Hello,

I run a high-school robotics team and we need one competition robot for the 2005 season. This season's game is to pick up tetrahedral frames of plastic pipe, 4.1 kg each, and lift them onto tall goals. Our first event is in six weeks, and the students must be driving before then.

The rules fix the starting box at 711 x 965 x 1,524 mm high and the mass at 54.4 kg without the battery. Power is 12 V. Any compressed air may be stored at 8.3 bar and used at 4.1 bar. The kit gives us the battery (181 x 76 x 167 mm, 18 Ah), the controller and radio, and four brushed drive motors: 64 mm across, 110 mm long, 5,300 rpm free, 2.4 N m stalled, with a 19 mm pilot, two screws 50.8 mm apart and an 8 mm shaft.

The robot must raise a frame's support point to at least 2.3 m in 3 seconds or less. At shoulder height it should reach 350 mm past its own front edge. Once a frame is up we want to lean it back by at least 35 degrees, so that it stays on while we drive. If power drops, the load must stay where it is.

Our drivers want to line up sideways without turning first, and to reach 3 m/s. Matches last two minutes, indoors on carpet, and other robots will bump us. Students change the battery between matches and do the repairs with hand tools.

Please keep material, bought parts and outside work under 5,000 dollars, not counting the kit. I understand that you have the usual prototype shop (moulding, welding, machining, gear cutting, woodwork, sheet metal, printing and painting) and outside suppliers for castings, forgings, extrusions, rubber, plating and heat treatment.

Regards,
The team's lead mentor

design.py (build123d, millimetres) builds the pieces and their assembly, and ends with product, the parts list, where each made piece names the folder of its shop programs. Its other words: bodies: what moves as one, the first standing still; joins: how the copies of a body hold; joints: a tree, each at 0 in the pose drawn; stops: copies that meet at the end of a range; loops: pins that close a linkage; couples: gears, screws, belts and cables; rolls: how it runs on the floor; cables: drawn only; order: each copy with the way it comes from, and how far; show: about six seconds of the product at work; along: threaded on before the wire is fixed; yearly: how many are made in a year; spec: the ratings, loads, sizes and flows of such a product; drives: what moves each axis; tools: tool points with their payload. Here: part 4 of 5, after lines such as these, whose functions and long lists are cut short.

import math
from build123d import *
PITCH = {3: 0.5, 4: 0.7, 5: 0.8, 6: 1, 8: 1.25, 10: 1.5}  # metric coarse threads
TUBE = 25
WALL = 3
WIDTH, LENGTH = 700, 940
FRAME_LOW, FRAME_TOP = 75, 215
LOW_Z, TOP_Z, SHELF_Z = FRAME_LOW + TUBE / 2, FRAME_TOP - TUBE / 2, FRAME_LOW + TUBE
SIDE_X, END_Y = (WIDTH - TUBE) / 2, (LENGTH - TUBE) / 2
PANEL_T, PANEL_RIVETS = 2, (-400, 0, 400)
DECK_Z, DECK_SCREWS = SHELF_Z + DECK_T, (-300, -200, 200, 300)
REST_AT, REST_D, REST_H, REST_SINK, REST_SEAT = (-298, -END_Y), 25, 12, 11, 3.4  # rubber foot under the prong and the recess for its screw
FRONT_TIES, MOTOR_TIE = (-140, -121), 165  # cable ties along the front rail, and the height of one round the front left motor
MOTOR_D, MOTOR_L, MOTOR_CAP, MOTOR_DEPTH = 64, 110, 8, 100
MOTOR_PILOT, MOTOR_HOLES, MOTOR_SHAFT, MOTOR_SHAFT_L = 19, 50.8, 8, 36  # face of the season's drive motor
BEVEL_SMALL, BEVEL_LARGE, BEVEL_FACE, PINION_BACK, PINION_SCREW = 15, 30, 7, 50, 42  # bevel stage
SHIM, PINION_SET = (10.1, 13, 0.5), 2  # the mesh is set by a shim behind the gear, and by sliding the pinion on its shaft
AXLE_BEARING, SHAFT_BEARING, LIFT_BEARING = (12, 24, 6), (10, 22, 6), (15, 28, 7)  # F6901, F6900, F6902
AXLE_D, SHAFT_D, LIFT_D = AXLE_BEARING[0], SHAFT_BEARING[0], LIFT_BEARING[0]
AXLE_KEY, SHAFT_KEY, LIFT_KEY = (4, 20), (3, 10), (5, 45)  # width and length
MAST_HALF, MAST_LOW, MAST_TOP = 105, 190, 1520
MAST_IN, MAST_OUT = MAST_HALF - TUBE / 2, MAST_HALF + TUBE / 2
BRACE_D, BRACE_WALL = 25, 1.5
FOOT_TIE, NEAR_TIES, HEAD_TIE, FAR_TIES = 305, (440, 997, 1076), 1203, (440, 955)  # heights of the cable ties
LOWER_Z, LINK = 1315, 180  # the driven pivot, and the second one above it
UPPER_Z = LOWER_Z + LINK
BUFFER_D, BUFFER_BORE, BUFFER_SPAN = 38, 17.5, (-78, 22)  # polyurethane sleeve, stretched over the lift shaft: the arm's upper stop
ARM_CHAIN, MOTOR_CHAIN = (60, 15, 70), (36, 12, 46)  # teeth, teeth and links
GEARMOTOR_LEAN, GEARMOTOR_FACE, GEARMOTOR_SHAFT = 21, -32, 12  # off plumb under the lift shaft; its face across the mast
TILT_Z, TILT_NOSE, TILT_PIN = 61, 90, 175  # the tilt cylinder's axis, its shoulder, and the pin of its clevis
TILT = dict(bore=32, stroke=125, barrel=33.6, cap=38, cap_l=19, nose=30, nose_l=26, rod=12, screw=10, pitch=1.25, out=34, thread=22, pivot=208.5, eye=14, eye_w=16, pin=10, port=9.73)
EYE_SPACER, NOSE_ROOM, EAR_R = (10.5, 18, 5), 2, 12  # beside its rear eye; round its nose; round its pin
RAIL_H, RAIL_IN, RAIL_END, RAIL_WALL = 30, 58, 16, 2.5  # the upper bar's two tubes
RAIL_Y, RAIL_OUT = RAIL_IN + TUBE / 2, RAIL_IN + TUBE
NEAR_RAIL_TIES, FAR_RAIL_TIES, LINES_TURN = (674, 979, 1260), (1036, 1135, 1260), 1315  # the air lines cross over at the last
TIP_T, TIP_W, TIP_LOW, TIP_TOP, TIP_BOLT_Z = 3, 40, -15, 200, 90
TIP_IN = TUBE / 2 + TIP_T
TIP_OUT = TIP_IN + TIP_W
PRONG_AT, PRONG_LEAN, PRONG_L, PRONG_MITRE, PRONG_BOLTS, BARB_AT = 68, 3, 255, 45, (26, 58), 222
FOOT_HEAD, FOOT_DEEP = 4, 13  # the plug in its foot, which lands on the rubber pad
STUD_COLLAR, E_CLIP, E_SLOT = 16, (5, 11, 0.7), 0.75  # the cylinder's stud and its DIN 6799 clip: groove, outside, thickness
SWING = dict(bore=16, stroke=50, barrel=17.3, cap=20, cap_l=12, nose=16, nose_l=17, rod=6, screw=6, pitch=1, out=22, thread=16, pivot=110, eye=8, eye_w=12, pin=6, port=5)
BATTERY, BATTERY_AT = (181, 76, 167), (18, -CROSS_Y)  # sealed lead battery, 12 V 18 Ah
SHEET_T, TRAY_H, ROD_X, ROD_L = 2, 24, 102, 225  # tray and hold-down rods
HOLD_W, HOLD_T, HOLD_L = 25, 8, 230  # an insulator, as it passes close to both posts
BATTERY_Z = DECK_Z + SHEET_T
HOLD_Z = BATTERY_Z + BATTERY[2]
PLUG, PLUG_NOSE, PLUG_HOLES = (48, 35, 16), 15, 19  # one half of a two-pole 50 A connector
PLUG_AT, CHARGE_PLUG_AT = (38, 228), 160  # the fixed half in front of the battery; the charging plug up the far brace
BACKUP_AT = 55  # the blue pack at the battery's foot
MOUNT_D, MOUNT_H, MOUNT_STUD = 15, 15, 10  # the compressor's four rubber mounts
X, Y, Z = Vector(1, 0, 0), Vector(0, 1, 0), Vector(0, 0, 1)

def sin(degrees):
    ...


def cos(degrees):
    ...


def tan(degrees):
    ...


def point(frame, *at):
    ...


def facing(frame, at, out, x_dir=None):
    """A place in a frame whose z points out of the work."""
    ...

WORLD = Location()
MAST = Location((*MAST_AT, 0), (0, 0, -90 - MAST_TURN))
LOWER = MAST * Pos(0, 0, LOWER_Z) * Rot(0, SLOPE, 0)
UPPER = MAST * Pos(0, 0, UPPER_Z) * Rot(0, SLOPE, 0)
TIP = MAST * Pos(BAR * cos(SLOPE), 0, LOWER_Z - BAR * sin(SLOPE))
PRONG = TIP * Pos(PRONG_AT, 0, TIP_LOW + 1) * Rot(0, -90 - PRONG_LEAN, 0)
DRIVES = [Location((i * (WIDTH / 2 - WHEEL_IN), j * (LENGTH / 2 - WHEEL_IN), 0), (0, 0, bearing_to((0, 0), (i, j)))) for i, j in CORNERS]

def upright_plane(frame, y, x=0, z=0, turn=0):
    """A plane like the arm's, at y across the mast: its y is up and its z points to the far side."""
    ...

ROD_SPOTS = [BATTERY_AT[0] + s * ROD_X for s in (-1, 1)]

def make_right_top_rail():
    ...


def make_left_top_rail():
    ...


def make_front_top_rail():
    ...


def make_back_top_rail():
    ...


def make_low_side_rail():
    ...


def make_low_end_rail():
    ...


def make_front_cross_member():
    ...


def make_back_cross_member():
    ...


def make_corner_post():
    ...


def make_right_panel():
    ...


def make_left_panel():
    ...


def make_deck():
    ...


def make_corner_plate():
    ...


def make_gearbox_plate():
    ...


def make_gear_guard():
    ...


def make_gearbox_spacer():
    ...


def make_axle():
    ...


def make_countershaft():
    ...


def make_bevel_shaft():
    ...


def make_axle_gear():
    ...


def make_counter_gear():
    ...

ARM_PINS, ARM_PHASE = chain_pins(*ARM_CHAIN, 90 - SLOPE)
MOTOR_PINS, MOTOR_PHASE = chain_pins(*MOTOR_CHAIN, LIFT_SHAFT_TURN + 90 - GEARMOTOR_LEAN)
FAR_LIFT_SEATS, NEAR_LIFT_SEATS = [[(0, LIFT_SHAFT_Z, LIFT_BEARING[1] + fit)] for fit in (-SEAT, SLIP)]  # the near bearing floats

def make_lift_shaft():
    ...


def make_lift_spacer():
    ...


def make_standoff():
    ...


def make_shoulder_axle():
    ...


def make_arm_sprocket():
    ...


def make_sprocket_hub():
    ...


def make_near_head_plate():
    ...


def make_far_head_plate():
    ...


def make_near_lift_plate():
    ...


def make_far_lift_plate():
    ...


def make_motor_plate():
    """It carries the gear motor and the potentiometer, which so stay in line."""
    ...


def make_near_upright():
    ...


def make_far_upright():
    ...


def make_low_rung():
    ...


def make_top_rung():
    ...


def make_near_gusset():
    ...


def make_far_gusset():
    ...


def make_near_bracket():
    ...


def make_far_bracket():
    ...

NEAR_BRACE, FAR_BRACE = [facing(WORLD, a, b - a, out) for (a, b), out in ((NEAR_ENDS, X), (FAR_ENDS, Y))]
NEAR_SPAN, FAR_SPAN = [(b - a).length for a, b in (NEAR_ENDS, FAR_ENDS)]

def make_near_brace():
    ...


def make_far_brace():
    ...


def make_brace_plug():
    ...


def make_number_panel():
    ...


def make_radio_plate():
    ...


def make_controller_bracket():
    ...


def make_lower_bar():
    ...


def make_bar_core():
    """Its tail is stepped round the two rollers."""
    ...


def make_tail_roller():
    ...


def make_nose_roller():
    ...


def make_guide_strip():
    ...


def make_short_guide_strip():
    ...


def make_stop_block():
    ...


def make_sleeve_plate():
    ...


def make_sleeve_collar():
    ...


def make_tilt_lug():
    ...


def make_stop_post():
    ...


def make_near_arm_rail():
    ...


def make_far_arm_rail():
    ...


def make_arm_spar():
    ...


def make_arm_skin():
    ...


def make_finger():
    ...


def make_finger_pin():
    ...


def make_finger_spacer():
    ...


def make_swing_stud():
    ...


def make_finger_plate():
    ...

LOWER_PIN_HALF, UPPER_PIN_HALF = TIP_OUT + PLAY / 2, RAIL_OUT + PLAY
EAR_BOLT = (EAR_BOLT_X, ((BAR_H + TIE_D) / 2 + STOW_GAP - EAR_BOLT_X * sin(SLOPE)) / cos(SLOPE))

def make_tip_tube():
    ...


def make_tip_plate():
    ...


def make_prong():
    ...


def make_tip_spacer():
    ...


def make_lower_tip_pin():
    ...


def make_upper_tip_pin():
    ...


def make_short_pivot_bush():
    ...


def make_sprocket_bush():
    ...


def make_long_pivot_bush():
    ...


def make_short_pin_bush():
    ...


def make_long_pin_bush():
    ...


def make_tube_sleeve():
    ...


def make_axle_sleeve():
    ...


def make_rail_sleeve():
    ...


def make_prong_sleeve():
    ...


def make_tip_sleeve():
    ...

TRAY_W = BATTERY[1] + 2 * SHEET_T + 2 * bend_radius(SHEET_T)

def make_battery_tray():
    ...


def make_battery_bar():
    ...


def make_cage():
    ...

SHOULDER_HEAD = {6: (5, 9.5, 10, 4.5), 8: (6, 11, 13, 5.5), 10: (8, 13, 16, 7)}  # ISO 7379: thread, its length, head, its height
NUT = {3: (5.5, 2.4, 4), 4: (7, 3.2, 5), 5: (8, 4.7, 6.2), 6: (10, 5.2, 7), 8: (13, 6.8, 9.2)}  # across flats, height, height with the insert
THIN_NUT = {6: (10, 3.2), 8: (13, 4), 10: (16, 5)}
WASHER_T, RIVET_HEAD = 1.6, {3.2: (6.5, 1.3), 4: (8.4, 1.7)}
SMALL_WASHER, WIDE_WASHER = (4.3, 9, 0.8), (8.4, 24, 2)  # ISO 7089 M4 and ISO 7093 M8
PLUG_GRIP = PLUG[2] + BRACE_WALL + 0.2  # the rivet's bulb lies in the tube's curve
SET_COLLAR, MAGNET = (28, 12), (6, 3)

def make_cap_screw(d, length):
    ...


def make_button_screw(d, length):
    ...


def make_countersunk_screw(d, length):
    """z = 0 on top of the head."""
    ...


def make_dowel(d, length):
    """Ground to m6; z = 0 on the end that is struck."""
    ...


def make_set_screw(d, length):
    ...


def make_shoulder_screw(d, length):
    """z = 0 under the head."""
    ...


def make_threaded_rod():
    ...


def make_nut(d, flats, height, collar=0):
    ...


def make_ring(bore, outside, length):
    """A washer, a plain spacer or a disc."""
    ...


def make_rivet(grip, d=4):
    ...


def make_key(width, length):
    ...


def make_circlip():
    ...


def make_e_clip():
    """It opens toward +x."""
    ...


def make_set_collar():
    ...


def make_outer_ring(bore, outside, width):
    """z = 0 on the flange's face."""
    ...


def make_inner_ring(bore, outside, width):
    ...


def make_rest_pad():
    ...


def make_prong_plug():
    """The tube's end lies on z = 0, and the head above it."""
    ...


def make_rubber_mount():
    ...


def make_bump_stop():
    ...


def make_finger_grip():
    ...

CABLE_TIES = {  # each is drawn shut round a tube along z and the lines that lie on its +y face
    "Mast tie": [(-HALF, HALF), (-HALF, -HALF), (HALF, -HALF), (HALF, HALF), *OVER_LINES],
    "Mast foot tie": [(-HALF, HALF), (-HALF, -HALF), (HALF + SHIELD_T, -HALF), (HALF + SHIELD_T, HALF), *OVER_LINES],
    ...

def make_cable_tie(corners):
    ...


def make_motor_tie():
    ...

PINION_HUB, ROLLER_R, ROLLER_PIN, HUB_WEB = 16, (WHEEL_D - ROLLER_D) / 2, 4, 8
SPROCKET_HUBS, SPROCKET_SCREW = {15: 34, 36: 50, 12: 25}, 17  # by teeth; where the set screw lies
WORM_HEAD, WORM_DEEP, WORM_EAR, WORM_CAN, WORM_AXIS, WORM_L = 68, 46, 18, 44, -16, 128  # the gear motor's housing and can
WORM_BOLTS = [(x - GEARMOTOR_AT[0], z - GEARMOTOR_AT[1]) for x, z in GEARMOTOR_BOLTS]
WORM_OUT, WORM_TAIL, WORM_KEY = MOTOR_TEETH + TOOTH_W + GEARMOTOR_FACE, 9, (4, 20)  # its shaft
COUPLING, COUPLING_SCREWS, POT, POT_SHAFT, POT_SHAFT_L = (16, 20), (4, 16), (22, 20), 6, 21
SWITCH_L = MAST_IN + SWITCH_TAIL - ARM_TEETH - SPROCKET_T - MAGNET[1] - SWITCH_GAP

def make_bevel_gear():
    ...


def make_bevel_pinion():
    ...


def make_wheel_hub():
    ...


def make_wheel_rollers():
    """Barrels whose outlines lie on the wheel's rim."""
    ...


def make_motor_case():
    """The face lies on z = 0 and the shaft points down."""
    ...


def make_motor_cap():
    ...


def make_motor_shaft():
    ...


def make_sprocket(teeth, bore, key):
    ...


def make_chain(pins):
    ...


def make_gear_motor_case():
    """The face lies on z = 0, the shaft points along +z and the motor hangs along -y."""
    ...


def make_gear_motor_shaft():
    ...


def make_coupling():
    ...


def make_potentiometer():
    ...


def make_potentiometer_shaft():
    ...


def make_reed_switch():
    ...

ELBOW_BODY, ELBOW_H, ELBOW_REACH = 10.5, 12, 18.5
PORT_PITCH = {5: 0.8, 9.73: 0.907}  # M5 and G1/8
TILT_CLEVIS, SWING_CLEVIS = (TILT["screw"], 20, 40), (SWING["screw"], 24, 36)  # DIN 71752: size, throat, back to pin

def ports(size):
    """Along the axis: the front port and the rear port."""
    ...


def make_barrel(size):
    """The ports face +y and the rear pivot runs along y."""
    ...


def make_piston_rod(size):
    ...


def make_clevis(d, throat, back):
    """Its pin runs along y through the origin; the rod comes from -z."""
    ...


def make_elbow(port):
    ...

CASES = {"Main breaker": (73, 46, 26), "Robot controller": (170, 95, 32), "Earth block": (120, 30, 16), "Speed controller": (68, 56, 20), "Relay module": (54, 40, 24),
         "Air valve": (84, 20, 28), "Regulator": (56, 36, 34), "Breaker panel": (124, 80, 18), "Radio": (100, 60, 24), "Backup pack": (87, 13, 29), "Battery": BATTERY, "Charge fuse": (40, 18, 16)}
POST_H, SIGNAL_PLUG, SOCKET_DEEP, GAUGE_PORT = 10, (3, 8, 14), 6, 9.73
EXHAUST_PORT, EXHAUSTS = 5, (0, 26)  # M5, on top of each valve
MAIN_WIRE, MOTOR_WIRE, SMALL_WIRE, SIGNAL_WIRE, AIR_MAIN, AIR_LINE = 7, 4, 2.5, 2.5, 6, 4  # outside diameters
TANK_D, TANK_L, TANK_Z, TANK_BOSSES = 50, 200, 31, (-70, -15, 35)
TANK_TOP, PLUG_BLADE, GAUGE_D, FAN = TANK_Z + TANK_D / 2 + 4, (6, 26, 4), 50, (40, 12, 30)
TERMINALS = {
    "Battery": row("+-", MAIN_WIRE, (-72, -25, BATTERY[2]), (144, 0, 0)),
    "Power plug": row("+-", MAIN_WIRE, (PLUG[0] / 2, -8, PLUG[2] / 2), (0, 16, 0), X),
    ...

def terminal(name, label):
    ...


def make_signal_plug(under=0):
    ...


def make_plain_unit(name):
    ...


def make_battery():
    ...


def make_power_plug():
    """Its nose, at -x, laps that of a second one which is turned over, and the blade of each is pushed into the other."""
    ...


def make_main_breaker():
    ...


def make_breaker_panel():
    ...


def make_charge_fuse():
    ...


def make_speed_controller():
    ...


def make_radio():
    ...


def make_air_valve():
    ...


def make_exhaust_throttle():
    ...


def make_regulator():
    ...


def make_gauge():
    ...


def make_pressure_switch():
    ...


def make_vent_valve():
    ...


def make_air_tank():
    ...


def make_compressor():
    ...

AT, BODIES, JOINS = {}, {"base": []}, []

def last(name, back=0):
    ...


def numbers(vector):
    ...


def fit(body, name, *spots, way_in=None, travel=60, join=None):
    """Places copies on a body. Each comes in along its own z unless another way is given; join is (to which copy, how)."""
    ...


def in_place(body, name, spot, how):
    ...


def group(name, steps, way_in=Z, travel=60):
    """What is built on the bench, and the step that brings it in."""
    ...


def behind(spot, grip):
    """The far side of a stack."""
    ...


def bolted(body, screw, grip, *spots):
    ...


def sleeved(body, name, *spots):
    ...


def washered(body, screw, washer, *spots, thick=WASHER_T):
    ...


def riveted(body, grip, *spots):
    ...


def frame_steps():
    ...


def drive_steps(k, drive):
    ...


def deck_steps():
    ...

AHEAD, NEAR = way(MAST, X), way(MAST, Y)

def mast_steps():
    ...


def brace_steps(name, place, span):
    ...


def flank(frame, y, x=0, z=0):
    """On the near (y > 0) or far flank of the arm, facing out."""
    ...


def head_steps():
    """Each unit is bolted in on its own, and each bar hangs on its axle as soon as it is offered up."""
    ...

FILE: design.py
def tip_steps():
    barb = facing(PRONG, (BARB_AT, 0, TUBE / 2), Z)
    steps = fit("tip", "Prong", PRONG) + fit("tip", "Prong plug", facing(PRONG, (FOOT_HEAD, 0, 0), -X, Y), travel=20, join=("Prong-1", "press"))
    steps += sleeved("tip", "Prong sleeve", barb, *[flank(PRONG, TUBE / 2, x) for x in PRONG_BOLTS]) + bolted("tip", "Button screw M5x35", TUBE, barb)
    steps += fit("tip", "Tip plate", upright_plane(TIP, -TUBE / 2)) + fit("tip", "Tip spacer", *[upright_plane(TIP, TUBE / 2, *spot) for spot in ((0, TIP_BOLT_Z), EAR_BOLT)], way_in=NEAR)
    steps += fit("tip", "Tip plate", upright_plane(TIP, TIP_IN), way_in=NEAR)
    steps += bolted("tip", "Cap screw M5x40", 2 * TIP_IN, *[flank(PRONG, -TIP_IN, x) for x in PRONG_BOLTS], flank(TIP, -TIP_IN, *EAR_BOLT))
    for side in (1, -1):
        steps += fit("tip", "Tip tube", facing(TIP, (0, side * (TIP_IN + TIP_W / 2), 0), -X * side, Z), way_in=NEAR * side) + sleeved("tip", "Tip sleeve", flank(TIP, side * TIP_OUT, 0, TIP_BOLT_Z))
    steps = group("tip", steps + bolted("tip", "Cap screw M5x120", 2 * TIP_OUT, flank(TIP, -TIP_OUT, 0, TIP_BOLT_Z)), AHEAD, 100)
    for name, z, half in (("Lower tip pin", 0, LOWER_PIN_HALF), ("Upper tip pin", LINK, UPPER_PIN_HALF)):
        steps += fit("tip", name, flank(TIP, 1, 0, z) * Pos(0, 0, -1), travel=2 * half + 10) + washered("tip", "Button screw M6x12", "Large washer M6", *[flank(TIP, s * half, 0, z) for s in (1, -1)])
    return steps


BATTERY_FRAME = Pos(*BATTERY_AT, BATTERY_Z)

def battery_steps():
    x, y = BATTERY_AT
    plug = facing(WORLD, (PLUG_AT[0], y - TRAY_W / 2, PLUG_AT[1]), -Y, -X)
    tray = fit("base", "Battery tray", facing(WORLD, (x, y - TRAY_W / 2, DECK_Z + TRAY_H), Y, -Z), way_in=Z) + fit("base", "Power plug", plug)
    steps = group("tray", tray + bolted("base", "Button screw M3x25", SHEET_T + PLUG[2], *[behind(plug * Pos(0, s * PLUG_HOLES / 2, 0), SHEET_T) for s in (1, -1)]), Z, 200)
    steps += fit("base", "Battery rod", *[Pos(x, y, HOLD_Z + HOLD_T + 9) for x in ROD_SPOTS], travel=ROD_L + 10)
    under = [facing(WORLD, (x, y, FRAME_LOW), -Z) for x in ROD_SPOTS]
    steps += fit("base", "Tube sleeve", *under, travel=40) + fit("base", "Lock nut M6", *under, travel=20) + fit("base", "Nut M6", *[Pos(x, y, BATTERY_Z) for x in ROD_SPOTS], travel=200)
    steps += fit("base", "Battery", BATTERY_FRAME, travel=200) + fit("base", "Battery bar", Pos(x, y, HOLD_Z + HOLD_T / 2)) + fit("base", "Lock nut M6", *[Pos(x, y, HOLD_Z + HOLD_T) for x in ROD_SPOTS], travel=20)
    steps += fit("base", "Power plug", plug * Pos(PLUG_NOSE - PLUG[0], 0, PLUG[2]) * Rot(0, 180, 0), way_in=X, travel=30, join=("Power plug-1", "press"))
    steps += fit("base", "Backup pack", Pos(BACKUP_AT, y - TRAY_W / 2 - CASES["Backup pack"][1] / 2, DECK_Z), way_in=-Y, travel=100, join=("Deck-1", "glue"))
    plug = facing(FAR_BRACE, (-BRACE_D / 2, 0, CHARGE_PLUG_AT), -X, -Y)
    steps += fit("base", "Power plug", plug)
    return steps + fit("base", "Plug rivet", *[plug * Pos(0, s * PLUG_HOLES / 2, PLUG[2]) for s in (1, -1)], travel=30, join=(last("Power plug"), "stake"))


def panel_steps():
    steps = []
    for name, side in (("Right panel", 1), ("Left panel", -1)):
        steps += fit("base", name, facing(WORLD, (side * WIDTH / 2, 0, (LOW_Z + TOP_Z) / 2), X * side, Y * side))
        steps += riveted("base", WALL + PANEL_T, *[facing(WORLD, (side * (WIDTH / 2 + PANEL_T), y, z), X * side) for y in PANEL_RIVETS for z in (LOW_Z, TOP_Z)])
    return steps


def tie_steps():
    heights = [("Mast foot tie", FOOT_TIE), *[("Mast tie", z) for z in NEAR_TIES], ("Mast head tie", HEAD_TIE)]
    ties = [("base", name, MAST * Pos(0, MAST_HALF, z), "Near upright-1") for name, z in heights]
    ties += [("base", "Wire tie", facing(MAST, (0, -MAST_HALF, z), -Z, -Y), "Far upright-1") for z in FAR_TIES]
    ties += [("upper bar", "Arm tie", facing(UPPER, (x, RAIL_Y, 0), -X, -Z), "Near arm rail-1") for x in NEAR_RAIL_TIES]
    ties += [("upper bar", "Arm tie", facing(UPPER, (x, -RAIL_Y, 0), X, -Z), "Far arm rail-1") for x in FAR_RAIL_TIES]
    ties += [("base", "Rail tie", facing(WORLD, (x, -END_Y, TOP_Z), X, -Y), "Front top rail-1") for x in FRONT_TIES]
    ties += [("base", "Motor tie", DRIVES[3] * Pos(-MOTOR_DEPTH, 0, MOTOR_TIE), "Motor case-4")]
    steps = []
    for body, name, spot, tube in ties:
        steps += in_place(body, name, spot, "tied")
        JOINS.append([last(name), tube, "tie"])
    return steps


ORDER = [*frame_steps(), *[s for k, drive in enumerate(DRIVES) for s in drive_steps(k + 1, drive)], *deck_steps(), *mast_steps(),
         *brace_steps("Near brace", NEAR_BRACE, NEAR_SPAN), *brace_steps("Far brace", FAR_BRACE, FAR_SPAN), *head_steps(), *tip_steps(), *battery_steps(), *tie_steps(), *panel_steps()]


# ---------------------------------------------------------------- wires and air lines

RED, BLACK, WHITE, GREEN = "red rubber", "black rubber", "light grey rubber", "#4f9e5c plastic"
WIDEST_BEND = 70
WIRE_LANES, AIR_LANES = (8.2, 3.8, 0, -3, -6, -9), (-6.3, -2.1, 2.1, 6.3)  # side by side behind the far upright, and outside the near one
RAIL_LANES, LANE_Z = (RAIL_IN - 2.5, RAIL_IN - 6.7), -10.5  # inside the upper bar's tubes, under its spars

# Where a loose stretch begins or ends; z points along the cable as it leaves.
ENDS = {f"{name}-{k + 1} {label}": spot * terminal(name, label) * Pos(0, 0, POST_H if wire else SIGNAL_PLUG[2] - SOCKET_DEEP)
        for name in TERMINALS for k, spot in enumerate(AT[name]) for label, (_, _, wire) in TERMINALS[name].items()}
for k, y in enumerate(WIRE_LANES, 1):
    ENDS[f"wire lane {k} foot"], ENDS[f"wire lane {k} head"] = [facing(MAST, (-TUBE / 2 - 2.2, y - MAST_HALF, z + 5 * s), Z * s) for z, s in zip(FAR_TIES, (-1, 1))]
for k, x in enumerate(AIR_LANES, 1):
    ENDS[f"air lane {k} foot"], ENDS[f"air lane {k} head"] = [facing(MAST, (x, MAST_OUT + 6, z + 3 * s), Z * s) for z, s in ((FOOT_TIE, -1), (HEAD_TIE, 1))]
ENDS["Main breaker-1 in, second lug"] = facing(AT["Main breaker"][0] * terminal("Main breaker", "in"), (0, MAIN_WIRE / 2 + 2, POST_H / 4), Y)
for pole in "+-":
    ENDS[f"Relay module-2 {pole}, second lug"] = facing(AT["Relay module"][1] * terminal("Relay module", pole), (-SMALL_WIRE / 2 - 2, 0, POST_H / 4), -X)


def run(body, *corners):
    """A stretch that lies on one body. Its corners are rounded as widely as the straights between them allow."""
    legs = [b - a for a, b in zip(corners, corners[1:])]
    turns = [0, *[a.get_angle(b) for a, b in zip(legs, legs[1:])], 0]
    room = [leg.length / max(tan(turns[k] / 2) + tan(turns[k + 1] / 2), 0.001) for k, leg in enumerate(legs)]
    points = [(corners[0], legs[0])]
    for k in range(1, len(legs)):
        radius, ahead, parts = min(room[k - 1], room[k], WIDEST_BEND), legs[k - 1].normalized(), math.ceil(turns[k] / 45)
        start, inward = corners[k] - ahead * radius * tan(turns[k] / 2), (legs[k] - ahead * ahead.dot(legs[k])).normalized()
        for angle in (turns[k] * i / parts for i in range(parts + 1)):
            spot = start + (ahead * sin(angle) + inward * (1 - cos(angle))) * radius
            if min((spot - points[-1][0]).length, (spot - corners[-1]).length) > 2:
                points.append((spot, ahead * cos(angle) + inward * sin(angle)))
    return [[body, numbers(spot), numbers(heading.normalized())] for spot, heading in [*points, (corners[-1], legs[-1])]]


def loose(start, straight, *rest):
    """From one end: so far straight on, round the corners, and so far straight into the other end."""
    *corners, back, end = rest
    return run("base", ENDS[start].position, point(ENDS[start], 0, 0, straight), *map(Vector, corners), point(ENDS[end], 0, 0, back), ENDS[end].position)


def cable(d, finish, *stretches):
    return {"d": d, "finish": finish, "through": [spot for stretch in stretches for spot in stretch]}


def into(elbow, back=0):
    return point(elbow, ELBOW_REACH + back, 0, ELBOW_H)


def behind_head(lane, *corners):
    """An air line leaves its lane backward, clear of the pivot's screw."""
    start, x = ENDS[f"air lane {lane} head"], AIR_LANES[lane - 1]
    return run("base", start.position, point(start, 0, 0, 30), point(MAST, x - 26, MAST_OUT + 6, LOWER_Z - 10), *[point(MAST, *spot) for spot in corners])


def tilt_line(lane):
    """It hangs free between the mast and the middle of the cylinder, where it has slack as the arm rises."""
    x, z, elbow = 6 * lane - 52, LOWER_Z + 80 - 8 * lane, AT["Tilt elbow"][2 - lane]
    middle, y = 6 * lane - 20, TILT["cap"] / 2 + ELBOW_H
    return behind_head(lane, (x, MAST_OUT + 6, z), (x, MAST_IN + 6, z)) + run("sleeve", point(LOWER, middle, y + 22, TILT_Z), point(LOWER, middle, y, TILT_Z), into(elbow))


def finger_line(lane):
    """It loops behind the upper pivot, runs down the near tube, crosses over and comes back up the far one."""
    k = lane - 3
    x, y, tail, turn, elbow = AIR_LANES[lane - 1] - 32, RAIL_LANES[1 - k], -42 + 8 * k, LINES_TURN - 5 + 5 * k, AT["Swing elbow"][1 - k]
    on_bar = [(tail, y + 20), (tail, y), (turn, y), (turn, -y), (FAR_RAIL_TIES[1] - 5, -y)]
    return (behind_head(lane, (x, MAST_OUT + 6, LOWER_Z + 40), (x, MAST_OUT + 6, UPPER_Z - 70)) + run("upper bar", *[point(UPPER, *spot, LANE_Z) for spot in on_bar])
            + run("swing barrel", into(elbow, 80 * k + 3), into(elbow)))


# The wires lie loose in the open base
CABLES = [
    cable(MAIN_WIRE, RED, loose("Battery-1 +", 46, 254, "Power plug-2 +")),
    cable(MAIN_WIRE, BLACK, loose("Battery-1 -", 366, (148, -247, 269), 45, "Power plug-2 -")),
    cable(MAIN_WIRE, RED, loose("Power plug-1 +", 36, 34, "Main breaker-1 in")),
    cable(MAIN_WIRE, RED, loose("Main breaker-1 out", 38, (-79, -157, 189), 38, "Breaker panel-1 feed")),
    cable(MAIN_WIRE, BLACK, loose("Power plug-1 -", 11, (-118, -263, 188), (-75, -146, 141), (62, -110, 166), 39, "Earth block-1 feed")),
    cable(AIR_LINE, GREEN, loose("Air valve-2 B", 19, (286, 201, 148), 14, "air lane 4 foot"), finger_line(4)),
    cable(AIR_LINE, GREEN, loose("Air valve-2 A", 29, (316, 267, 246), 17, "air lane 3 foot"), finger_line(3)),
    cable(AIR_LINE, GREEN, loose("Air valve-1 B", 22, (265, 207, 166), (322, 285, 260), 8, "air lane 2 foot"), tilt_line(2)),
    cable(AIR_LINE, GREEN, loose("Air valve-1 A", 5, (161, 149, 106), (327, 289, 246), 7, "air lane 1 foot"), tilt_line(1)),
    cable(AIR_MAIN, WHITE, loose("Compressor-1 out", 36, 36, "Air tank-1 in")),
    cable(AIR_MAIN, WHITE, loose("Air tank-1 out", 63, (-9, 148, 117), (89, 141, 106), (215, 59, 149), (240, 2, 118), 30, "Regulator-1 in")),
    cable(AIR_MAIN, WHITE, loose("Regulator-1 out 1", 10, 10, "Air valve-1 in")),
    cable(AIR_MAIN, WHITE, loose("Regulator-1 out 2", 10, 10, "Air valve-2 in")),
    cable(MOTOR_WIRE, RED, loose("Breaker panel-1 drive 4", 477, 64, "Speed controller-4 +")),
    cable(MOTOR_WIRE, BLACK, loose("Earth block-1 drive 4", 48, 38, "Speed controller-4 -")),
    cable(MOTOR_WIRE, RED, loose("Breaker panel-1 drive 3", 167, 11, "Speed controller-3 +")),
    cable(MOTOR_WIRE, BLACK, loose("Earth block-1 drive 3", 31, (40, 64, 190), 26, "Speed controller-3 -")),
    cable(MOTOR_WIRE, RED, loose("Breaker panel-1 drive 2", 61, 31, "Speed controller-2 +")),
    cable(MOTOR_WIRE, BLACK, loose("Earth block-1 drive 2", 33, (58, 62, 193), 35, "Speed controller-2 -")),
    cable(MOTOR_WIRE, RED, loose("Breaker panel-1 drive 1", 50, 33, "Speed controller-1 +")),
    cable(MOTOR_WIRE, BLACK, loose("Earth block-1 drive 1", 29, (67, 60, 200), 34, "Speed controller-1 -")),
    cable(MOTOR_WIRE, RED, loose("Speed controller-4 M+", 32, (89, 6, 112), (118, -137, 112), 40, "Motor cap-1 +")),
    cable(MOTOR_WIRE, BLACK, loose("Speed controller-4 M-", 32, (90, -18, 115), (119, -137, 119), 40, "Motor cap-1 -")),
    cable(MOTOR_WIRE, RED, loose("Speed controller-3 M+", 33, 27, "Motor cap-2 +")),
    cable(MOTOR_WIRE, BLACK, loose("Speed controller-3 M-", 12, (-30, 219, 188), 40, "Motor cap-2 -")),
    cable(MOTOR_WIRE, RED, loose("Speed controller-2 M+", 19, 30, "Motor cap-3 +")),
    cable(MOTOR_WIRE, BLACK, loose("Speed controller-2 M-", 19, 31, "Motor cap-3 -")),
    cable(MOTOR_WIRE, RED, loose("Speed controller-1 M+", 28, (-180, -100, 101), 38, "Motor cap-4 +")),
    cable(MOTOR_WIRE, BLACK, loose("Speed controller-1 M-", 26, (-174, -135, 102), 43, "Motor cap-4 -")),
    cable(MOTOR_WIRE, RED, loose("Breaker panel-1 lift", 28, (164, 417, 94), (149, 426, 354), 5, "wire lane 1 foot"),
          loose("wire lane 1 head", 27, (190, 442, 1016), (344, 370, 1081), 13, "Speed controller-5 +")),
    cable(MOTOR_WIRE, BLACK, loose("Earth block-1 lift", 21, (160, 262, 104), (93, 425, 200), (125, 436, 342), 5, "wire lane 2 foot"),
          loose("wire lane 2 head", 24, (178, 447, 1032), 377, "Speed controller-5 -")),
    cable(MOTOR_WIRE, RED, loose("Speed controller-5 M+", 83, 81, "Gear motor case-1 +")),
    cable(MOTOR_WIRE, BLACK, loose("Speed controller-5 M-", 61, 141, "Gear motor case-1 -")),
    cable(MOTOR_WIRE, RED, loose("Main breaker-1 in, second lug", 30, (-205, -207, 169), 30, "Charge fuse-1 in")),
    cable(MOTOR_WIRE, RED, loose("Charge fuse-1 out", 30, (-295, 60, 112), (-295, 260, 112), 20, "Power plug-3 +")),
    cable(MOTOR_WIRE, BLACK, loose("Earth block-1 charge", 28, (157, 237, 116), (-125, 383, 107), 14, "Power plug-3 -")),
    cable(SMALL_WIRE, RED, loose("Breaker panel-1 controller", 198, 4, "Robot controller-1 +")),
    cable(SMALL_WIRE, BLACK, loose("Earth block-1 controller", 8, (116, -71, 159), (61, -144, 203), 21, "Robot controller-1 -")),
    cable(SMALL_WIRE, RED, loose("Breaker panel-1 relay 1", 43, 26, "Relay module-1 +")),
    cable(SMALL_WIRE, BLACK, loose("Earth block-1 relay 1", 36, 36, "Relay module-1 -")),
    cable(SMALL_WIRE, RED, loose("Breaker panel-1 relay 2", 39, 25, "Relay module-2 +")),
    cable(SMALL_WIRE, BLACK, loose("Earth block-1 relay 2", 34, 36, "Relay module-2 -")),
    cable(SMALL_WIRE, RED, loose("Relay module-1 M+", 34, 23, "Compressor-1 +")),
    cable(SMALL_WIRE, BLACK, loose("Relay module-1 M-", 38, 35, "Compressor-1 -")),
    cable(SMALL_WIRE, RED, loose("Relay module-2 M+", 32, 33, "Air valve-1 +")),
    cable(SMALL_WIRE, BLACK, loose("Earth block-1 valve 1", 25, 18, "Air valve-1 -")),
    cable(SMALL_WIRE, RED, loose("Relay module-2 M-", 4, (227, 128, 178), 32, "Air valve-2 +")),
    cable(SMALL_WIRE, BLACK, loose("Earth block-1 valve 2", 20, 42, "Air valve-2 -")),
    cable(SMALL_WIRE, RED, loose("Relay module-2 +, second lug", 12, 34, "Relay module-3 +")),
    cable(SMALL_WIRE, BLACK, loose("Relay module-2 -, second lug", 12, 34, "Relay module-3 -")),
    cable(SMALL_WIRE, RED, loose("Relay module-3 M+", 22, 18, "Air valve-2 home")),
    cable(SMALL_WIRE, RED, loose("Relay module-3 M-", 24, 20, "Air valve-1 home")),
    cable(SIGNAL_WIRE, WHITE, loose("Robot controller-1 drive 1", 4, (-222, -75, 1249), 4, "Speed controller-1 signal")),
    cable(SIGNAL_WIRE, WHITE, loose("Robot controller-1 drive 2", 31, 33, "Speed controller-2 signal")),
    cable(SIGNAL_WIRE, WHITE, loose("Robot controller-1 drive 3", 34, 40, "Speed controller-3 signal")),
    cable(SIGNAL_WIRE, WHITE, loose("Robot controller-1 drive 4", 38, 19, "Speed controller-4 signal")),
    cable(SIGNAL_WIRE, WHITE, loose("Robot controller-1 lift", 22, (-20, 203, 138), (74, 382, 151), (107, 439, 373), 14, "wire lane 3 foot"),
          loose("wire lane 3 head", 36, (168, 454, 974), (411, 334, 1004), 11, "Speed controller-5 signal")),
    cable(SIGNAL_WIRE, BLACK, loose("Robot controller-1 angle", 23, (-32, 203, 106), (71, 379, 123), (123, 439, 391), 7, "wire lane 4 foot"),
          loose("wire lane 4 head", 10, (102, 443, 1011), 26, "Potentiometer-1 signal")),
    cable(SIGNAL_WIRE, BLACK, loose("Robot controller-1 high", 30, (-52, 153, 122), (69, 398, 112), (116, 439, 386), 6, "wire lane 5 foot"),
          loose("wire lane 5 head", 4, (128, 438, 994), 46, "Reed switch-2 signal")),
    cable(SIGNAL_WIRE, BLACK, loose("Robot controller-1 low", 28, (-54, 211, 110), (42, 375, 118), (117, 436, 404), 6, "wire lane 6 foot"),
          loose("wire lane 6 head", 5, (119, 458, 1074), 45, "Reed switch-1 signal")),
    cable(SIGNAL_WIRE, BLACK, loose("Robot controller-1 pressure", 21, 32, "Pressure switch-1 signal")),
    cable(SIGNAL_WIRE, BLACK, loose("Robot controller-1 radio", 34, (162, 172, 112), (219, 297, 163), 25, "Radio-1 signal")),
    cable(SIGNAL_WIRE, WHITE, loose("Robot controller-1 relay 1", 26, (69, 42, 171), 28, "Relay module-1 signal")),
    cable(SIGNAL_WIRE, WHITE, loose("Robot controller-1 relay 2", 15, (57, 39, 202), 25, "Relay module-2 signal")),
    cable(SIGNAL_WIRE, WHITE, loose("Robot controller-1 relay 3", 200, 120, "Relay module-3 signal")),  # up through the cage's top and over the breaker panel
    cable(SMALL_WIRE, RED, loose("Backup pack-1 +", 11, (179, -205, 157), 31, "Robot controller-1 backup +")),
    cable(SMALL_WIRE, BLACK, loose("Backup pack-1 -", 22, (184, -205, 140), 41, "Robot controller-1 backup -")),
]


def copies(name, piece):
    return [spot * piece for spot in AT[name]]


if __name__ == "__main__":
    assembly = Compound(children=[
        *copies("Low side rail", make_low_side_rail()),  # Low side rail
        *copies("Low end rail", make_low_end_rail()),  # Low end rail
        *copies("Front cross member", make_front_cross_member()),  # Front cross member
        *copies("Back cross member", make_back_cross_member()),  # Back cross member
        *copies("Corner post", make_corner_post()),  # Corner post
        *copies("Right top rail", make_right_top_rail()),  # Right top rail
        *copies("Left top rail", make_left_top_rail()),  # Left top rail
        *copies("Front top rail", make_front_top_rail()),  # Front top rail
        *copies("Back top rail", make_back_top_rail()),  # Back top rail
        *copies("Gearbox plate", make_gearbox_plate()),  # Gearbox plate
        *copies("Axle bearing outer ring", make_outer_ring(*AXLE_BEARING)),  # Axle bearing outer ring
        *copies("Axle bearing inner ring", make_inner_ring(*AXLE_BEARING)),  # Axle bearing inner ring
        *copies("Shaft bearing outer ring", make_outer_ring(*SHAFT_BEARING)),  # Shaft bearing outer ring
        *copies("Shaft bearing inner ring", make_inner_ring(*SHAFT_BEARING)),  # Shaft bearing inner ring
        *copies("Bevel shaft", make_bevel_shaft()),  # Bevel shaft
        *copies("Countershaft", make_countershaft()),  # Countershaft
        *copies("Key 3x10", make_key(*SHAFT_KEY)),  # Key 3x10
        *copies("Counter gear", make_counter_gear()),  # Counter gear
        *copies("Axle", make_axle()),  # Axle
        *copies("Key 4x20", make_key(*AXLE_KEY)),  # Key 4x20
        *copies("Axle gear", make_axle_gear()),  # Axle gear
        *copies("Gearbox spacer", make_gearbox_spacer()),  # Gearbox spacer
        *copies("Bevel gear", make_bevel_gear()),  # Bevel gear
        *copies("Shim ring", make_ring(*SHIM)),  # Shim ring
        *copies("Circlip", make_circlip()),  # Circlip
        *copies("Wheel hub", make_wheel_hub()),  # Wheel hub
        *copies("Wheel rollers", make_wheel_rollers()),  # Wheel rollers
        *copies("Corner plate", make_corner_plate()),  # Corner plate
        *copies("Motor case", make_motor_case()),  # Motor case
        *copies("Motor cap", make_motor_cap()),  # Motor cap
        *copies("Motor shaft", make_motor_shaft()),  # Motor shaft
        *copies("Bevel pinion", make_bevel_pinion()),  # Bevel pinion
        *copies("Gear guard", make_gear_guard()),  # Gear guard
        *copies("Deck", make_deck()),  # Deck
        *copies("Cage", make_cage()),  # Cage
        *copies("Breaker panel", make_breaker_panel()),  # Breaker panel
        *copies("Main breaker", make_main_breaker()),  # Main breaker
        *copies("Charge fuse", make_charge_fuse()),  # Charge fuse
        *copies("Robot controller", make_plain_unit("Robot controller")),  # Robot controller
        *copies("Signal plug", make_signal_plug()),  # Signal plug
        *copies("Earth block", make_plain_unit("Earth block")),  # Earth block
        *copies("Speed controller", make_speed_controller()),  # Speed controller
        *copies("Relay module", make_plain_unit("Relay module")),  # Relay module
        *copies("Air valve", make_air_valve()),  # Air valve
        *copies("Regulator", make_regulator()),  # Regulator
        *copies("Air tank", make_air_tank()),  # Air tank
        *copies("Compressor", make_compressor()),  # Compressor
        *copies("Rubber mount", make_rubber_mount()),  # Rubber mount
        *copies("Gauge", make_gauge()),  # Gauge
        *copies("Vent valve", make_vent_valve()),  # Vent valve
        *copies("Pressure switch", make_pressure_switch()),  # Pressure switch
        *copies("Exhaust throttle", make_exhaust_throttle()),  # Exhaust throttle
        *copies("Near upright", make_near_upright()),  # Near upright
        *copies("Low rung", make_low_rung()),  # Low rung
        *copies("Top rung", make_top_rung()),  # Top rung
        *copies("Far upright", make_far_upright()),  # Far upright
        *copies("Tube sleeve", make_tube_sleeve()),  # Tube sleeve
        *copies("Near gusset", make_near_gusset()),  # Near gusset
        *copies("Near bracket", make_near_bracket()),  # Near bracket
        *copies("Far gusset", make_far_gusset()),  # Far gusset
        *copies("Far bracket", make_far_bracket()),  # Far bracket
        *copies("Controller bracket", make_controller_bracket()),  # Controller bracket
        *copies("Radio plate", make_radio_plate()),  # Radio plate
        *copies("Radio", make_radio()),  # Radio
        *copies("Number panel", make_number_panel()),  # Number panel
        *copies("Near brace", make_near_brace()),  # Near brace
        *copies("Brace plug", make_brace_plug()),  # Brace plug
        *copies("Far brace", make_far_brace()),  # Far brace
        *copies("Far head plate", make_far_head_plate()),  # Far head plate
        *copies("Far lift plate", make_far_lift_plate()),  # Far lift plate
        *copies("Near lift plate", make_near_lift_plate()),  # Near lift plate
        *copies("Lift bearing outer ring", make_outer_ring(*LIFT_BEARING)),  # Lift bearing outer ring
        *copies("Lift bearing inner ring", make_inner_ring(*LIFT_BEARING)),  # Lift bearing inner ring
        *copies("Reed switch", make_reed_switch()),  # Reed switch
        *copies("Lift shaft", make_lift_shaft()),  # Lift shaft
        *copies("Stop sleeve", make_ring(BUFFER_BORE, BUFFER_D, BUFFER_SPAN[1] - BUFFER_SPAN[0])),  # Stop sleeve
        *copies("Key 5x45", make_key(*LIFT_KEY)),  # Key 5x45
        *copies("Sprocket 15", make_sprocket(ARM_CHAIN[1], LIFT_D, LIFT_KEY[0])),  # Sprocket 15
        *copies("Sprocket 36", make_sprocket(MOTOR_CHAIN[0], LIFT_D, LIFT_KEY[0])),  # Sprocket 36
        *copies("Lift spacer", make_lift_spacer()),  # Lift spacer
        *copies("Shoulder axle", make_shoulder_axle()),  # Shoulder axle
        *copies("Set collar", make_set_collar()),  # Set collar
        *copies("Lower bar", make_lower_bar()),  # Lower bar
        *copies("Bar core", make_bar_core()),  # Bar core
        *copies("Tail roller", make_tail_roller()),  # Tail roller
        *copies("Nose roller", make_nose_roller()),  # Nose roller
        *copies("Short pin bush", make_short_pin_bush()),  # Short pin bush
        *copies("Sleeve collar", make_sleeve_collar()),  # Sleeve collar
        *copies("Guide strip", make_guide_strip()),  # Guide strip
        *copies("Short guide strip", make_short_guide_strip()),  # Short guide strip
        *copies("Stop block", make_stop_block()),  # Stop block
        *copies("Tilt barrel", make_barrel(TILT)),  # Tilt barrel
        *copies("Tilt rod", make_piston_rod(TILT)),  # Tilt rod
        *copies("Eye spacer", make_ring(*EYE_SPACER)),  # Eye spacer
        *copies("Sleeve plate", make_sleeve_plate()),  # Sleeve plate
        *copies("Short pivot bush", make_short_pivot_bush()),  # Short pivot bush
        *copies("Sprocket bush", make_sprocket_bush()),  # Sprocket bush
        *copies("Sprocket hub", make_sprocket_hub()),  # Sprocket hub
        *copies("Arm sprocket", make_arm_sprocket()),  # Arm sprocket
        *copies("Magnet", make_ring(0, *MAGNET)),  # Magnet
        *copies("Tilt clevis", make_clevis(*TILT_CLEVIS)),  # Tilt clevis
        *copies("Tilt lug", make_tilt_lug()),  # Tilt lug
        *copies("Stop post", make_stop_post()),  # Stop post
        *copies("Bump stop", make_bump_stop()),  # Bump stop
        *copies("Tilt elbow", make_elbow(TILT["port"])),  # Tilt elbow
        *copies("Far arm rail", make_far_arm_rail()),  # Far arm rail
        *copies("Arm spar", make_arm_spar()),  # Arm spar
        *copies("Near arm rail", make_near_arm_rail()),  # Near arm rail
        *copies("Long pivot bush", make_long_pivot_bush()),  # Long pivot bush
        *copies("Long pin bush", make_long_pin_bush()),  # Long pin bush
        *copies("Arm skin", make_arm_skin()),  # Arm skin
        *copies("Finger plate", make_finger_plate()),  # Finger plate
        *copies("Rail sleeve", make_rail_sleeve()),  # Rail sleeve
        *copies("Swing stud", make_swing_stud()),  # Swing stud
        *copies("Finger spacer", make_finger_spacer()),  # Finger spacer
        *copies("Finger", make_finger()),  # Finger
        *copies("Finger grip", make_finger_grip()),  # Finger grip
        *copies("Swing barrel", make_barrel(SWING)),  # Swing barrel
        *copies("Swing rod", make_piston_rod(SWING)),  # Swing rod
        *copies("Swing clevis", make_clevis(*SWING_CLEVIS)),  # Swing clevis
        *copies("Swing elbow", make_elbow(SWING["port"])),  # Swing elbow
        *copies("Finger pin", make_finger_pin()),  # Finger pin
        *copies("E-clip", make_e_clip()),  # E-clip
        *copies("Near head plate", make_near_head_plate()),  # Near head plate
        *copies("Axle sleeve", make_axle_sleeve()),  # Axle sleeve
        *copies("Gear motor case", make_gear_motor_case()),  # Gear motor case
        *copies("Gear motor shaft", make_gear_motor_shaft()),  # Gear motor shaft
        *copies("Sprocket 12", make_sprocket(MOTOR_CHAIN[1], GEARMOTOR_SHAFT, WORM_KEY[0])),  # Sprocket 12
        *copies("Coupling", make_coupling()),  # Coupling
        *copies("Standoff", make_standoff()),  # Standoff
        *copies("Motor plate", make_motor_plate()),  # Motor plate
        *copies("Potentiometer", make_potentiometer()),  # Potentiometer
        *copies("Potentiometer shaft", make_potentiometer_shaft()),  # Potentiometer shaft
        *copies("Arm chain", make_chain(ARM_PINS)),  # Arm chain
        *copies("Motor chain", make_chain(MOTOR_PINS)),  # Motor chain
        *copies("Prong", make_prong()),  # Prong
        *copies("Prong plug", make_prong_plug()),  # Prong plug
        *copies("Prong sleeve", make_prong_sleeve()),  # Prong sleeve
        *copies("Tip plate", make_tip_plate()),  # Tip plate
        *copies("Tip spacer", make_tip_spacer()),  # Tip spacer
        *copies("Tip tube", make_tip_tube()),  # Tip tube
        *copies("Tip sleeve", make_tip_sleeve()),  # Tip sleeve
        *copies("Lower tip pin", make_lower_tip_pin()),  # Lower tip pin
        *copies("Upper tip pin", make_upper_tip_pin()),  # Upper tip pin
        *copies("Rest pad", make_rest_pad()),  # Rest pad
        *copies("Battery tray", make_battery_tray()),  # Battery tray
        *copies("Power plug", make_power_plug()),  # Power plug
        *copies("Battery rod", make_threaded_rod()),  # Battery rod
        *copies("Battery", make_battery()),  # Battery
        *copies("Battery bar", make_battery_bar()),  # Battery bar
        *copies("Backup pack", make_plain_unit("Backup pack")),  # Backup pack
        *copies("Mast foot tie", make_cable_tie(CABLE_TIES["Mast foot tie"])),  # Mast foot tie
        *copies("Mast tie", make_cable_tie(CABLE_TIES["Mast tie"])),  # Mast tie
        *copies("Mast head tie", make_cable_tie(CABLE_TIES["Mast head tie"])),  # Mast head tie
        *copies("Wire tie", make_cable_tie(CABLE_TIES["Wire tie"])),  # Wire tie
        *copies("Arm tie", make_cable_tie(CABLE_TIES["Arm tie"])),  # Arm tie
        *copies("Rail tie", make_cable_tie(CABLE_TIES["Rail tie"])),  # Rail tie
        *copies("Motor tie", make_motor_tie()),  # Motor tie
        *copies("Right panel", make_right_panel()),  # Right panel
        *copies("Left panel", make_left_panel()),  # Left panel
        *copies("Blind rivet, grip 4", make_rivet(4)),  # Blind rivet, grip 4
        *copies("Blind rivet, grip 5", make_rivet(5)),  # Blind rivet, grip 5
        *copies("Blind rivet, grip 6", make_rivet(6)),  # Blind rivet, grip 6
        *copies("Button screw M3x25", make_button_screw(3, 25)),  # Button screw M3x25
        *copies("Button screw M4x10", make_button_screw(4, 10)),  # Button screw M4x10
        *copies("Button screw M5x16", make_button_screw(5, 16)),  # Button screw M5x16
        *copies("Button screw M5x35", make_button_screw(5, 35)),  # Button screw M5x35
        *copies("Button screw M5x40", make_button_screw(5, 40)),  # Button screw M5x40
        *copies("Button screw M5x50", make_button_screw(5, 50)),  # Button screw M5x50
        *copies("Button screw M6x12", make_button_screw(6, 12)),  # Button screw M6x12
        *copies("Button screw M6x25", make_button_screw(6, 25)),  # Button screw M6x25
        *copies("Button screw M6x40", make_button_screw(6, 40)),  # Button screw M6x40
        *copies("Button screw M6x45", make_button_screw(6, 45)),  # Button screw M6x45
        *copies("Button screw M8x16", make_button_screw(8, 16)),  # Button screw M8x16
        *copies("Button screw M8x40", make_button_screw(8, 40)),  # Button screw M8x40
        *copies("Cap screw M3x40", make_cap_screw(3, 40)),  # Cap screw M3x40
        *copies("Cap screw M4x12", make_cap_screw(4, 12)),  # Cap screw M4x12
        *copies("Cap screw M4x16", make_cap_screw(4, 16)),  # Cap screw M4x16
        *copies("Cap screw M4x25", make_cap_screw(4, 25)),  # Cap screw M4x25
        *copies("Cap screw M5x12", make_cap_screw(5, 12)),  # Cap screw M5x12
        *copies("Cap screw M5x40", make_cap_screw(5, 40)),  # Cap screw M5x40
        *copies("Cap screw M5x65", make_cap_screw(5, 65)),  # Cap screw M5x65
        *copies("Cap screw M5x120", make_cap_screw(5, 120)),  # Cap screw M5x120
        *copies("Cap screw M6x20", make_cap_screw(6, 20)),  # Cap screw M6x20
        *copies("Countersunk screw M6x70", make_countersunk_screw(6, 70)),  # Countersunk screw M6x70
        *copies("Dowel 4x12", make_dowel(4, 12)),  # Dowel 4x12
        *copies("Dowel 6x40", make_dowel(6, 40)),  # Dowel 6x40
        *copies("Dowel 6x55", make_dowel(6, 55)),  # Dowel 6x55
        *copies("Dowel 8x26", make_dowel(8, 26)),  # Dowel 8x26
        *copies("Dowel 8x40", make_dowel(8, 40)),  # Dowel 8x40
        *copies("Large washer M6", make_ring(6.4, 18, WASHER_T)),  # Large washer M6
        *copies("Large washer M8", make_ring(*WIDE_WASHER)),  # Large washer M8
        *copies("Lock nut M3", make_nut(3, *NUT[3])),  # Lock nut M3
        *copies("Lock nut M4", make_nut(4, *NUT[4])),  # Lock nut M4
        *copies("Lock nut M5", make_nut(5, *NUT[5])),  # Lock nut M5
        *copies("Lock nut M6", make_nut(6, *NUT[6])),  # Lock nut M6
        *copies("Lock nut M8", make_nut(8, *NUT[8])),  # Lock nut M8
        *copies("Nut M6", make_nut(6, *NUT[6][:2])),  # Nut M6
        *copies("Plug rivet", make_rivet(PLUG_GRIP, 3.2)),  # Plug rivet
        *copies("Set screw M4x4", make_set_screw(4, 4)),  # Set screw M4x4
        *copies("Set screw M4x5", make_set_screw(4, 5)),  # Set screw M4x5
        *copies("Set screw M5x6", make_set_screw(5, 6)),  # Set screw M5x6
        *copies("Set screw M6x6", make_set_screw(6, 6)),  # Set screw M6x6
        *copies("Shoulder screw 6x12", make_shoulder_screw(6, 12)),  # Shoulder screw 6x12
        *copies("Shoulder screw 10x20", make_shoulder_screw(10, 20)),  # Shoulder screw 10x20
        *copies("Shoulder screw 10x40", make_shoulder_screw(10, 40)),  # Shoulder screw 10x40
        *copies("Thin nut M6", make_nut(6, *THIN_NUT[6])),  # Thin nut M6
        *copies("Thin nut M8x1", make_nut(8, *THIN_NUT[8])),  # Thin nut M8x1
        *copies("Thin nut M10x1.25", make_nut(10, *THIN_NUT[10])),  # Thin nut M10x1.25
        *copies("Washer M4", make_ring(*SMALL_WASHER)),  # Washer M4
        *copies("Washer M6", make_ring(6.4, 12, WASHER_T)),  # Washer M6
        *copies("Washer M8", make_ring(8.4, 16, WASHER_T)),  # Washer M8
    ])


# ---------------------------------------------------------------- product

def made(material, finish, names):
    return {name: {"folder": name.lower().replace(" ", "_"), "material": material, "finish": finish} for name in names.split(", ")}


def bought(title, material, finish, grams, *threads, **more):
    return {"bought": title, "material": material, "finish": finish, "grams": grams, **({"threads": list(threads)} if threads else {}), **more}


def thread(male, d, start, along, length, pitch=None):
    return {"male": male, "d": d, "pitch": pitch or PORT_PITCH.get(d) or PITCH[d], "from": numbers(start), "to": numbers(Vector(start) + along * length)}


def cylinder_pieces(name, size, newtons, grams, clevis):
    title, (d, throat, back) = f"round air cylinder {size['bore']} x {size['stroke']}, double acting, {newtons} N at 4.1 bar", clevis
    return {
        f"{name} barrel": bought(title, "stainless steel 304 and aluminium", "stainless steel", grams[0],
                                 *[thread(False, size["port"], (0, size["cap"] / 2, z), -Y, size["cap"] / 4) for z in ports(size)]),
        f"{name} rod": bought(title, "stainless steel", "chrome", grams[1], thread(True, d, (0, 0, size["out"]), Z, size["thread"], size["pitch"])),
        f"{name} clevis": bought(f"rod clevis DIN 71752 {d} x {throat}, M{d} x {size['pitch']}", "steel", "zinc steel", grams[2], thread(False, d, (0, 0, -back), Z, back - throat, size["pitch"])),
        f"{name} elbow": bought(f"push-in elbow {'M5' if size['port'] == 5 else 'G1/8'}, 4 mm tube, 10 bar", "brass", "nickel", grams[3], stud(size["port"])),
    }


def stud(port):
    return thread(True, port, (0, 0, 0), -Z, 4 if port < 6 else 6)


def bearing_pieces(name, title, grams):
    return {f"{name} {ring} ring": bought(f"flanged ball bearing {title}", "bearing steel 100Cr6", "steel", grams * share) for ring, share in (("outer", 0.7), ("inner", 0.3))}


STANDARDS = {"Cap screw": "ISO4762", "Button screw": "ISO7380", "Set screw": "ISO4026", "Lock nut": "ISO10511", "Nut": "ISO4032",
             "Thin nut": "ISO4035", "Washer": "ISO7089", "Countersunk screw": "ISO10642"}
DRIVE_MOTOR, OMNI_WHEEL = "brushed motor 12 V 340 W, 5300 rpm, 2.4 N m and 133 A stalled, 64 x 110", "double omni wheel 150 mm, bore 12, keyway 4"
GEAR_MOTOR, TEN_TURN = "worm gear motor 12 V 180 W, 125:1, 120 rpm, 28 N m and 63 A stalled, self-locking", "ten-turn potentiometer 100 kOhm, shaft 6"

PIECES = {
    **made("aluminium 6061-T6", "aluminium", "Right top rail, Left top rail, Front top rail, Back top rail, Low side rail, Low end rail, Front cross member, Back cross member, Corner post, "
           "Corner plate, Gearbox plate, Gearbox spacer, Near upright, Far upright, Low rung, Top rung, Near brace, Far brace, Brace plug, Near head plate, Far head plate, Lift spacer, Standoff, "
           "Lower bar, Guide strip, Sleeve plate, Tilt lug, Near arm rail, Far arm rail, Arm spar, Arm skin, Tip tube, Tip plate, Tip spacer, Prong, "
           "Tube sleeve, Axle sleeve, Rail sleeve, Prong sleeve, Tip sleeve, Near lift plate, Far lift plate, Motor plate, Bar core, Short guide strip, Stop block, Sprocket hub"),
    **made("aluminium 7075-T6", "aluminium", "Finger"),
    **made("aluminium 5052-H32", "aluminium", "Controller bracket"),
    **made("structural steel S355", "zinc steel", "Near gusset, Far gusset, Near bracket, Far bracket"),
    **made("aluminium 5052-H32", "black paint", "Number panel, Cage, Battery tray, Gear guard"),
    **made("steel C45", "steel", "Axle, Countershaft, Bevel shaft, Axle gear, Counter gear, Lower tip pin, Upper tip pin"),
    **made("steel C45", "blackened steel", "Arm sprocket"),
    **made("alloy steel 42CrMo4", "steel", "Shoulder axle, Lift shaft, Finger pin, Swing stud"),
    **made("phosphor bronze", "bronze", "Short pivot bush, Long pivot bush, Short pin bush, Long pin bush, Finger spacer, Sprocket bush, Tail roller, Nose roller"),
    **made("acetal (POM)", "black plastic", "Sleeve collar, Stop post"),
    **made("ABS", "black plastic", "Right panel, Left panel"),
    **made("PC", "clear", "Deck, Radio plate"),
    **made("phenolic laminate", "#9c8672 plastic", "Finger plate"),
    **made("phenolic laminate", "black plastic", "Battery bar"),

    **{name: {"bought": f"{STANDARDS[kind]} {size}"} for name in AT for kind, _, size in [name.rpartition(" ")] if kind in STANDARDS},
    "Battery rod": {"bought": f"ROD M6x{ROD_L}"},
    "Rest pad": bought(f"tapered rubber bumper {REST_D} x {REST_H} with a steel washer moulded in, for an M5 screw", "rubber", "black rubber", 6),
    "Prong plug": bought("tube end plug or cap, plug for tube 25 x 25 x 1-2.5", "polyethylene", "black plastic", 3.7),
    "Magnet": {"bought": "MAGNET {}x{}".format(*MAGNET)},
    "Large washer M6": bought("large or penny washer ISO7093 M6, 18 x 1.6, zinc steel", "steel", "zinc steel", 2.8),
    "Large washer M8": bought("large or penny washer ISO7093 M8, 24 x 2, zinc steel", "steel", "zinc steel", 6.2),
    "Shim ring": bought("shim ring 10 x 13 x 0.5, picked from a set of 0.3 to 0.7", "steel", "steel", 0.2),
    "Eye spacer": bought("nylon round spacer M10 x 5, plain, outside 18", "PA66", "white plastic", 1),
    **{f"Blind rivet, grip {grip}": bought("blind rivet 4 x 8, dome, aluminium, grip 3 to 5" if grip <= 5 else "blind rivet 4 x 10, dome, aluminium, grip 5 to 6.5", "aluminium", "aluminium", 0.7, set=True) for grip in (4, 5, 6)},
    "Plug rivet": bought("long blind rivet 3.2 x 25, dome, aluminium, grip 17 to 21", "aluminium", "aluminium", 0.9, set=True),
    "E-clip": {"bought": f"DIN6799 {E_CLIP[0]}"},
    **{f"Dowel {d}x{length}": bought(f"dowel pin ISO 8734 A, {d} m6 x {length}, hardened", "hardened steel", "steel", round(d * d * length / 162, 1))
       for d, length in ((4, 12), (6, 40), (6, 55), (8, 26), (8, 40))},
    "Stop sleeve": bought(f"polyurethane tube, outside {BUFFER_D}, bore {BUFFER_BORE}, 90 Shore A, {BUFFER_SPAN[1] - BUFFER_SPAN[0]} long", "polyurethane rubber", "#b08a55 plastic", 105),
    "Rubber mount": bought(f"rubber buffer mount {MOUNT_D} x {MOUNT_H} M4, two studs {MOUNT_STUD} mm", "rubber", "black rubber", 8,
                           thread(True, 4, (0, 0, 0), -Z, MOUNT_STUD), thread(True, 4, (0, 0, MOUNT_H), Z, MOUNT_STUD)),
    **{f"Shoulder screw {d}x{length}": bought(f"ISO 7379 shoulder screw {d} x {length}, thread M{SHOULDER_HEAD[d][0]}", "alloy steel", "blackened steel", grams,
                                              thread(True, SHOULDER_HEAD[d][0], (0, 0, -length), -Z, SHOULDER_HEAD[d][1]))
       for d, length, grams in ((6, 12, 7), (10, 20, 27), (10, 40, 39))},
    **{f"Key {w}x{length}": bought(f"parallel key DIN6885 A {w} x {w} x {length}, steel C45", "steel C45", "steel", round(w * w * length / 135, 1)) for w, length in (SHAFT_KEY, AXLE_KEY, LIFT_KEY)},
    "Circlip": bought("shaft circlip DIN 471 10 x 1, groove 9.6 x 1.1", "spring steel", "blackened steel", 0.4, flexible=True),
    **{name: bought("nylon cable tie, 200 long and 4.8 wide, 220 N", "PA66", "white plastic", 1.1) for name in CABLE_TIES},
    "Motor tie": bought("nylon cable tie, 250 long and 4.8 wide, 220 N", "PA66", "white plastic", 1.4),
    "Set collar": bought("set collar DIN 705 A 16 x 28 x 12", "steel", "zinc steel", 37, thread(False, 6, (SET_COLLAR[0] / 2, 0, SET_COLLAR[1] / 2), -X, 6)),
    "Bump stop": bought("rubber bump stop 15 x 15, stud M4 x 10", "rubber", "black rubber", 6, thread(True, 4, (0, 0, 0), -Z, 10)),
    "Finger grip": bought("flat vinyl grip 22 x 5 x 90", "soft PVC", "black rubber", 14),
    **bearing_pieces("Shaft bearing", "F6900ZZ 10 x 22 x 6", 11), **bearing_pieces("Axle bearing", "F6901ZZ 12 x 24 x 6", 12), **bearing_pieces("Lift bearing", "F6902ZZ 15 x 28 x 7", 19),

    "Motor case": bought(DRIVE_MOTOR, "steel", "black paint", 1180, *[thread(False, 5, (0, s * MOTOR_HOLES / 2, 0), Z, 9) for s in (-1, 1)]),
    "Motor cap": bought(DRIVE_MOTOR, "aluminium", "aluminium", 70),
    "Motor shaft": bought(DRIVE_MOTOR, "steel", "steel", 50),
    "Bevel gear": bought(f"bevel gear, module 1.25, {BEVEL_LARGE} teeth, bore 10, keyway 3", "steel C45", "steel", 78),
    "Bevel pinion": bought("bevel pinion, module 1.25, 15 teeth, bore 8, keyway 2", "steel C45", "steel", 38, thread(False, 4, (-PINION_HUB / 2, 0, PINION_SCREW), X, 4)),
    "Wheel hub": bought(OMNI_WHEEL, "aluminium", "aluminium", 570),
    "Wheel rollers": bought(OMNI_WHEEL, "rubber", "black rubber", 180),
    "Gear motor case": bought(GEAR_MOTOR, "steel and zinc", "black paint", 1340, *[thread(False, 6, (x, y, 0), -Z, WORM_EAR - 1) for x, y in WORM_BOLTS]),
    "Gear motor shaft": bought(GEAR_MOTOR, "steel", "steel", 60),
    **{f"Sprocket {teeth}": bought(f"hub sprocket for ISO 06B-1 chain, {teeth} teeth, bore {bore}, keyway {key}", "steel C45", "steel", grams,
                                   thread(False, 5, (-SPROCKET_HUBS[teeth] / 2, 0, SPROCKET_SCREW), X, (SPROCKET_HUBS[teeth] - bore) / 2))
       for teeth, bore, key, grams in ((12, GEARMOTOR_SHAFT, WORM_KEY[0], 88), (15, LIFT_D, LIFT_KEY[0], 168), (36, LIFT_D, LIFT_KEY[0], 635))},
    **{name: bought(f"roller chain ISO 06B-1, {links} links with its connecting link", "steel", "grey steel", round(3.9 * links)) for name, links in (("Arm chain", ARM_CHAIN[2]), ("Motor chain", MOTOR_CHAIN[2]))},
    "Coupling": bought("beam coupling 6 x 6, 16 x 20", "aluminium", "aluminium", 9, *[thread(False, 4, (COUPLING[0] / 2, 0, z), -X, 5) for z in COUPLING_SCREWS]),
    "Potentiometer": bought(TEN_TURN, "plastic and brass", "blue plastic", 17, thread(True, 10, (0, 0, 0), -Z, 8, 0.75)),
    "Potentiometer shaft": bought(TEN_TURN, "stainless steel", "steel", 7),
    "Reed switch": bought("reed limit switch M8 x 1, 5 V, two-core lead", "brass", "nickel", 16, thread(True, 8, (0, 0, 0), -Z, SWITCH_L, 1)),
    **cylinder_pieces("Tilt", TILT, 330, (330, 235, 74, 12), TILT_CLEVIS),
    **cylinder_pieces("Swing", SWING, 82, (80, 33, 21, 5), SWING_CLEVIS),

    "Battery": bought("sealed lead battery 12 V 18 Ah, 181 x 76 x 167", "ABS case", "black plastic", 5900),
    "Backup pack": bought("NiCd backup pack 7.2 V 0.4 Ah with its fuse", "PVC sleeve", "blue plastic", 90),
    "Power plug": bought("two-pole battery connector 50 A 600 V", "PC", "red plastic", 45),
    "Signal plug": bought("keyed three-pin plug, pitch 2.54, 3 A", "PBT", "black plastic", 0.5),
    "Main breaker": bought("main circuit breaker and stop switch 12 V 120 A", "bakelite", "black plastic", 115),
    "Charge fuse": bought("blade fuse holder with lugs, 32 V, with a 10 A fuse", "PA66", "black plastic", 20),
    "Breaker panel": bought("breaker panel 12 V with five 40 A and three 20 A self-resetting breakers", "PBT", "black plastic", 340),
    "Earth block": bought("return busbar 150 A, twelve ways", "brass and PBT", "black plastic", 160),
    "Robot controller": bought("robot controller 12 V 1.5 A, 8-bit, with PWM, relay, analogue and digital ports", "ABS", "black plastic", 310),
    "Radio": bought("radio modem 900 MHz 9 V 0.2 A with aerial", "ABS", "dark grey plastic", 130),
    "Speed controller": bought("speed controller 12 V 40 A, 150 A surge, with fan", "ABS", "black plastic", 113),
    "Relay module": bought("H-bridge relay module 12 V 20 A with fuse", "ABS", "dark grey plastic", 55),
    "Air valve": bought("5/2 solenoid valve 12 V 0.5 W, two coils with a common return, stays as last switched, 7 bar", "aluminium", "light grey paint", 110,
                        *[thread(False, EXHAUST_PORT, (x, 0, CASES["Air valve"][2]), -Z, EXHAUST_PORT) for x in EXHAUSTS]),
    "Exhaust throttle": bought("exhaust throttle with silencer M5, needle with lock nut", "brass", "brass", 5, stud(EXHAUST_PORT)),
    "Regulator": bought("relieving air regulator, set to 4.1 bar", "zinc", "black paint", 190, thread(False, GAUGE_PORT, (0, 0, CASES["Regulator"][2]), -Z, 8)),
    "Air tank": bought("air tank 0.35 l, 17 bar, with feet", "stainless steel 304", "stainless steel", 360, *[thread(False, GAUGE_PORT, (x, 0, TANK_TOP), -Z, 8) for x in TANK_BOSSES]),
    "Compressor": bought("air compressor 12 V 10 A, 8.3 bar, with relief valve", "aluminium and steel", "#8c9a90 paint", 2100),
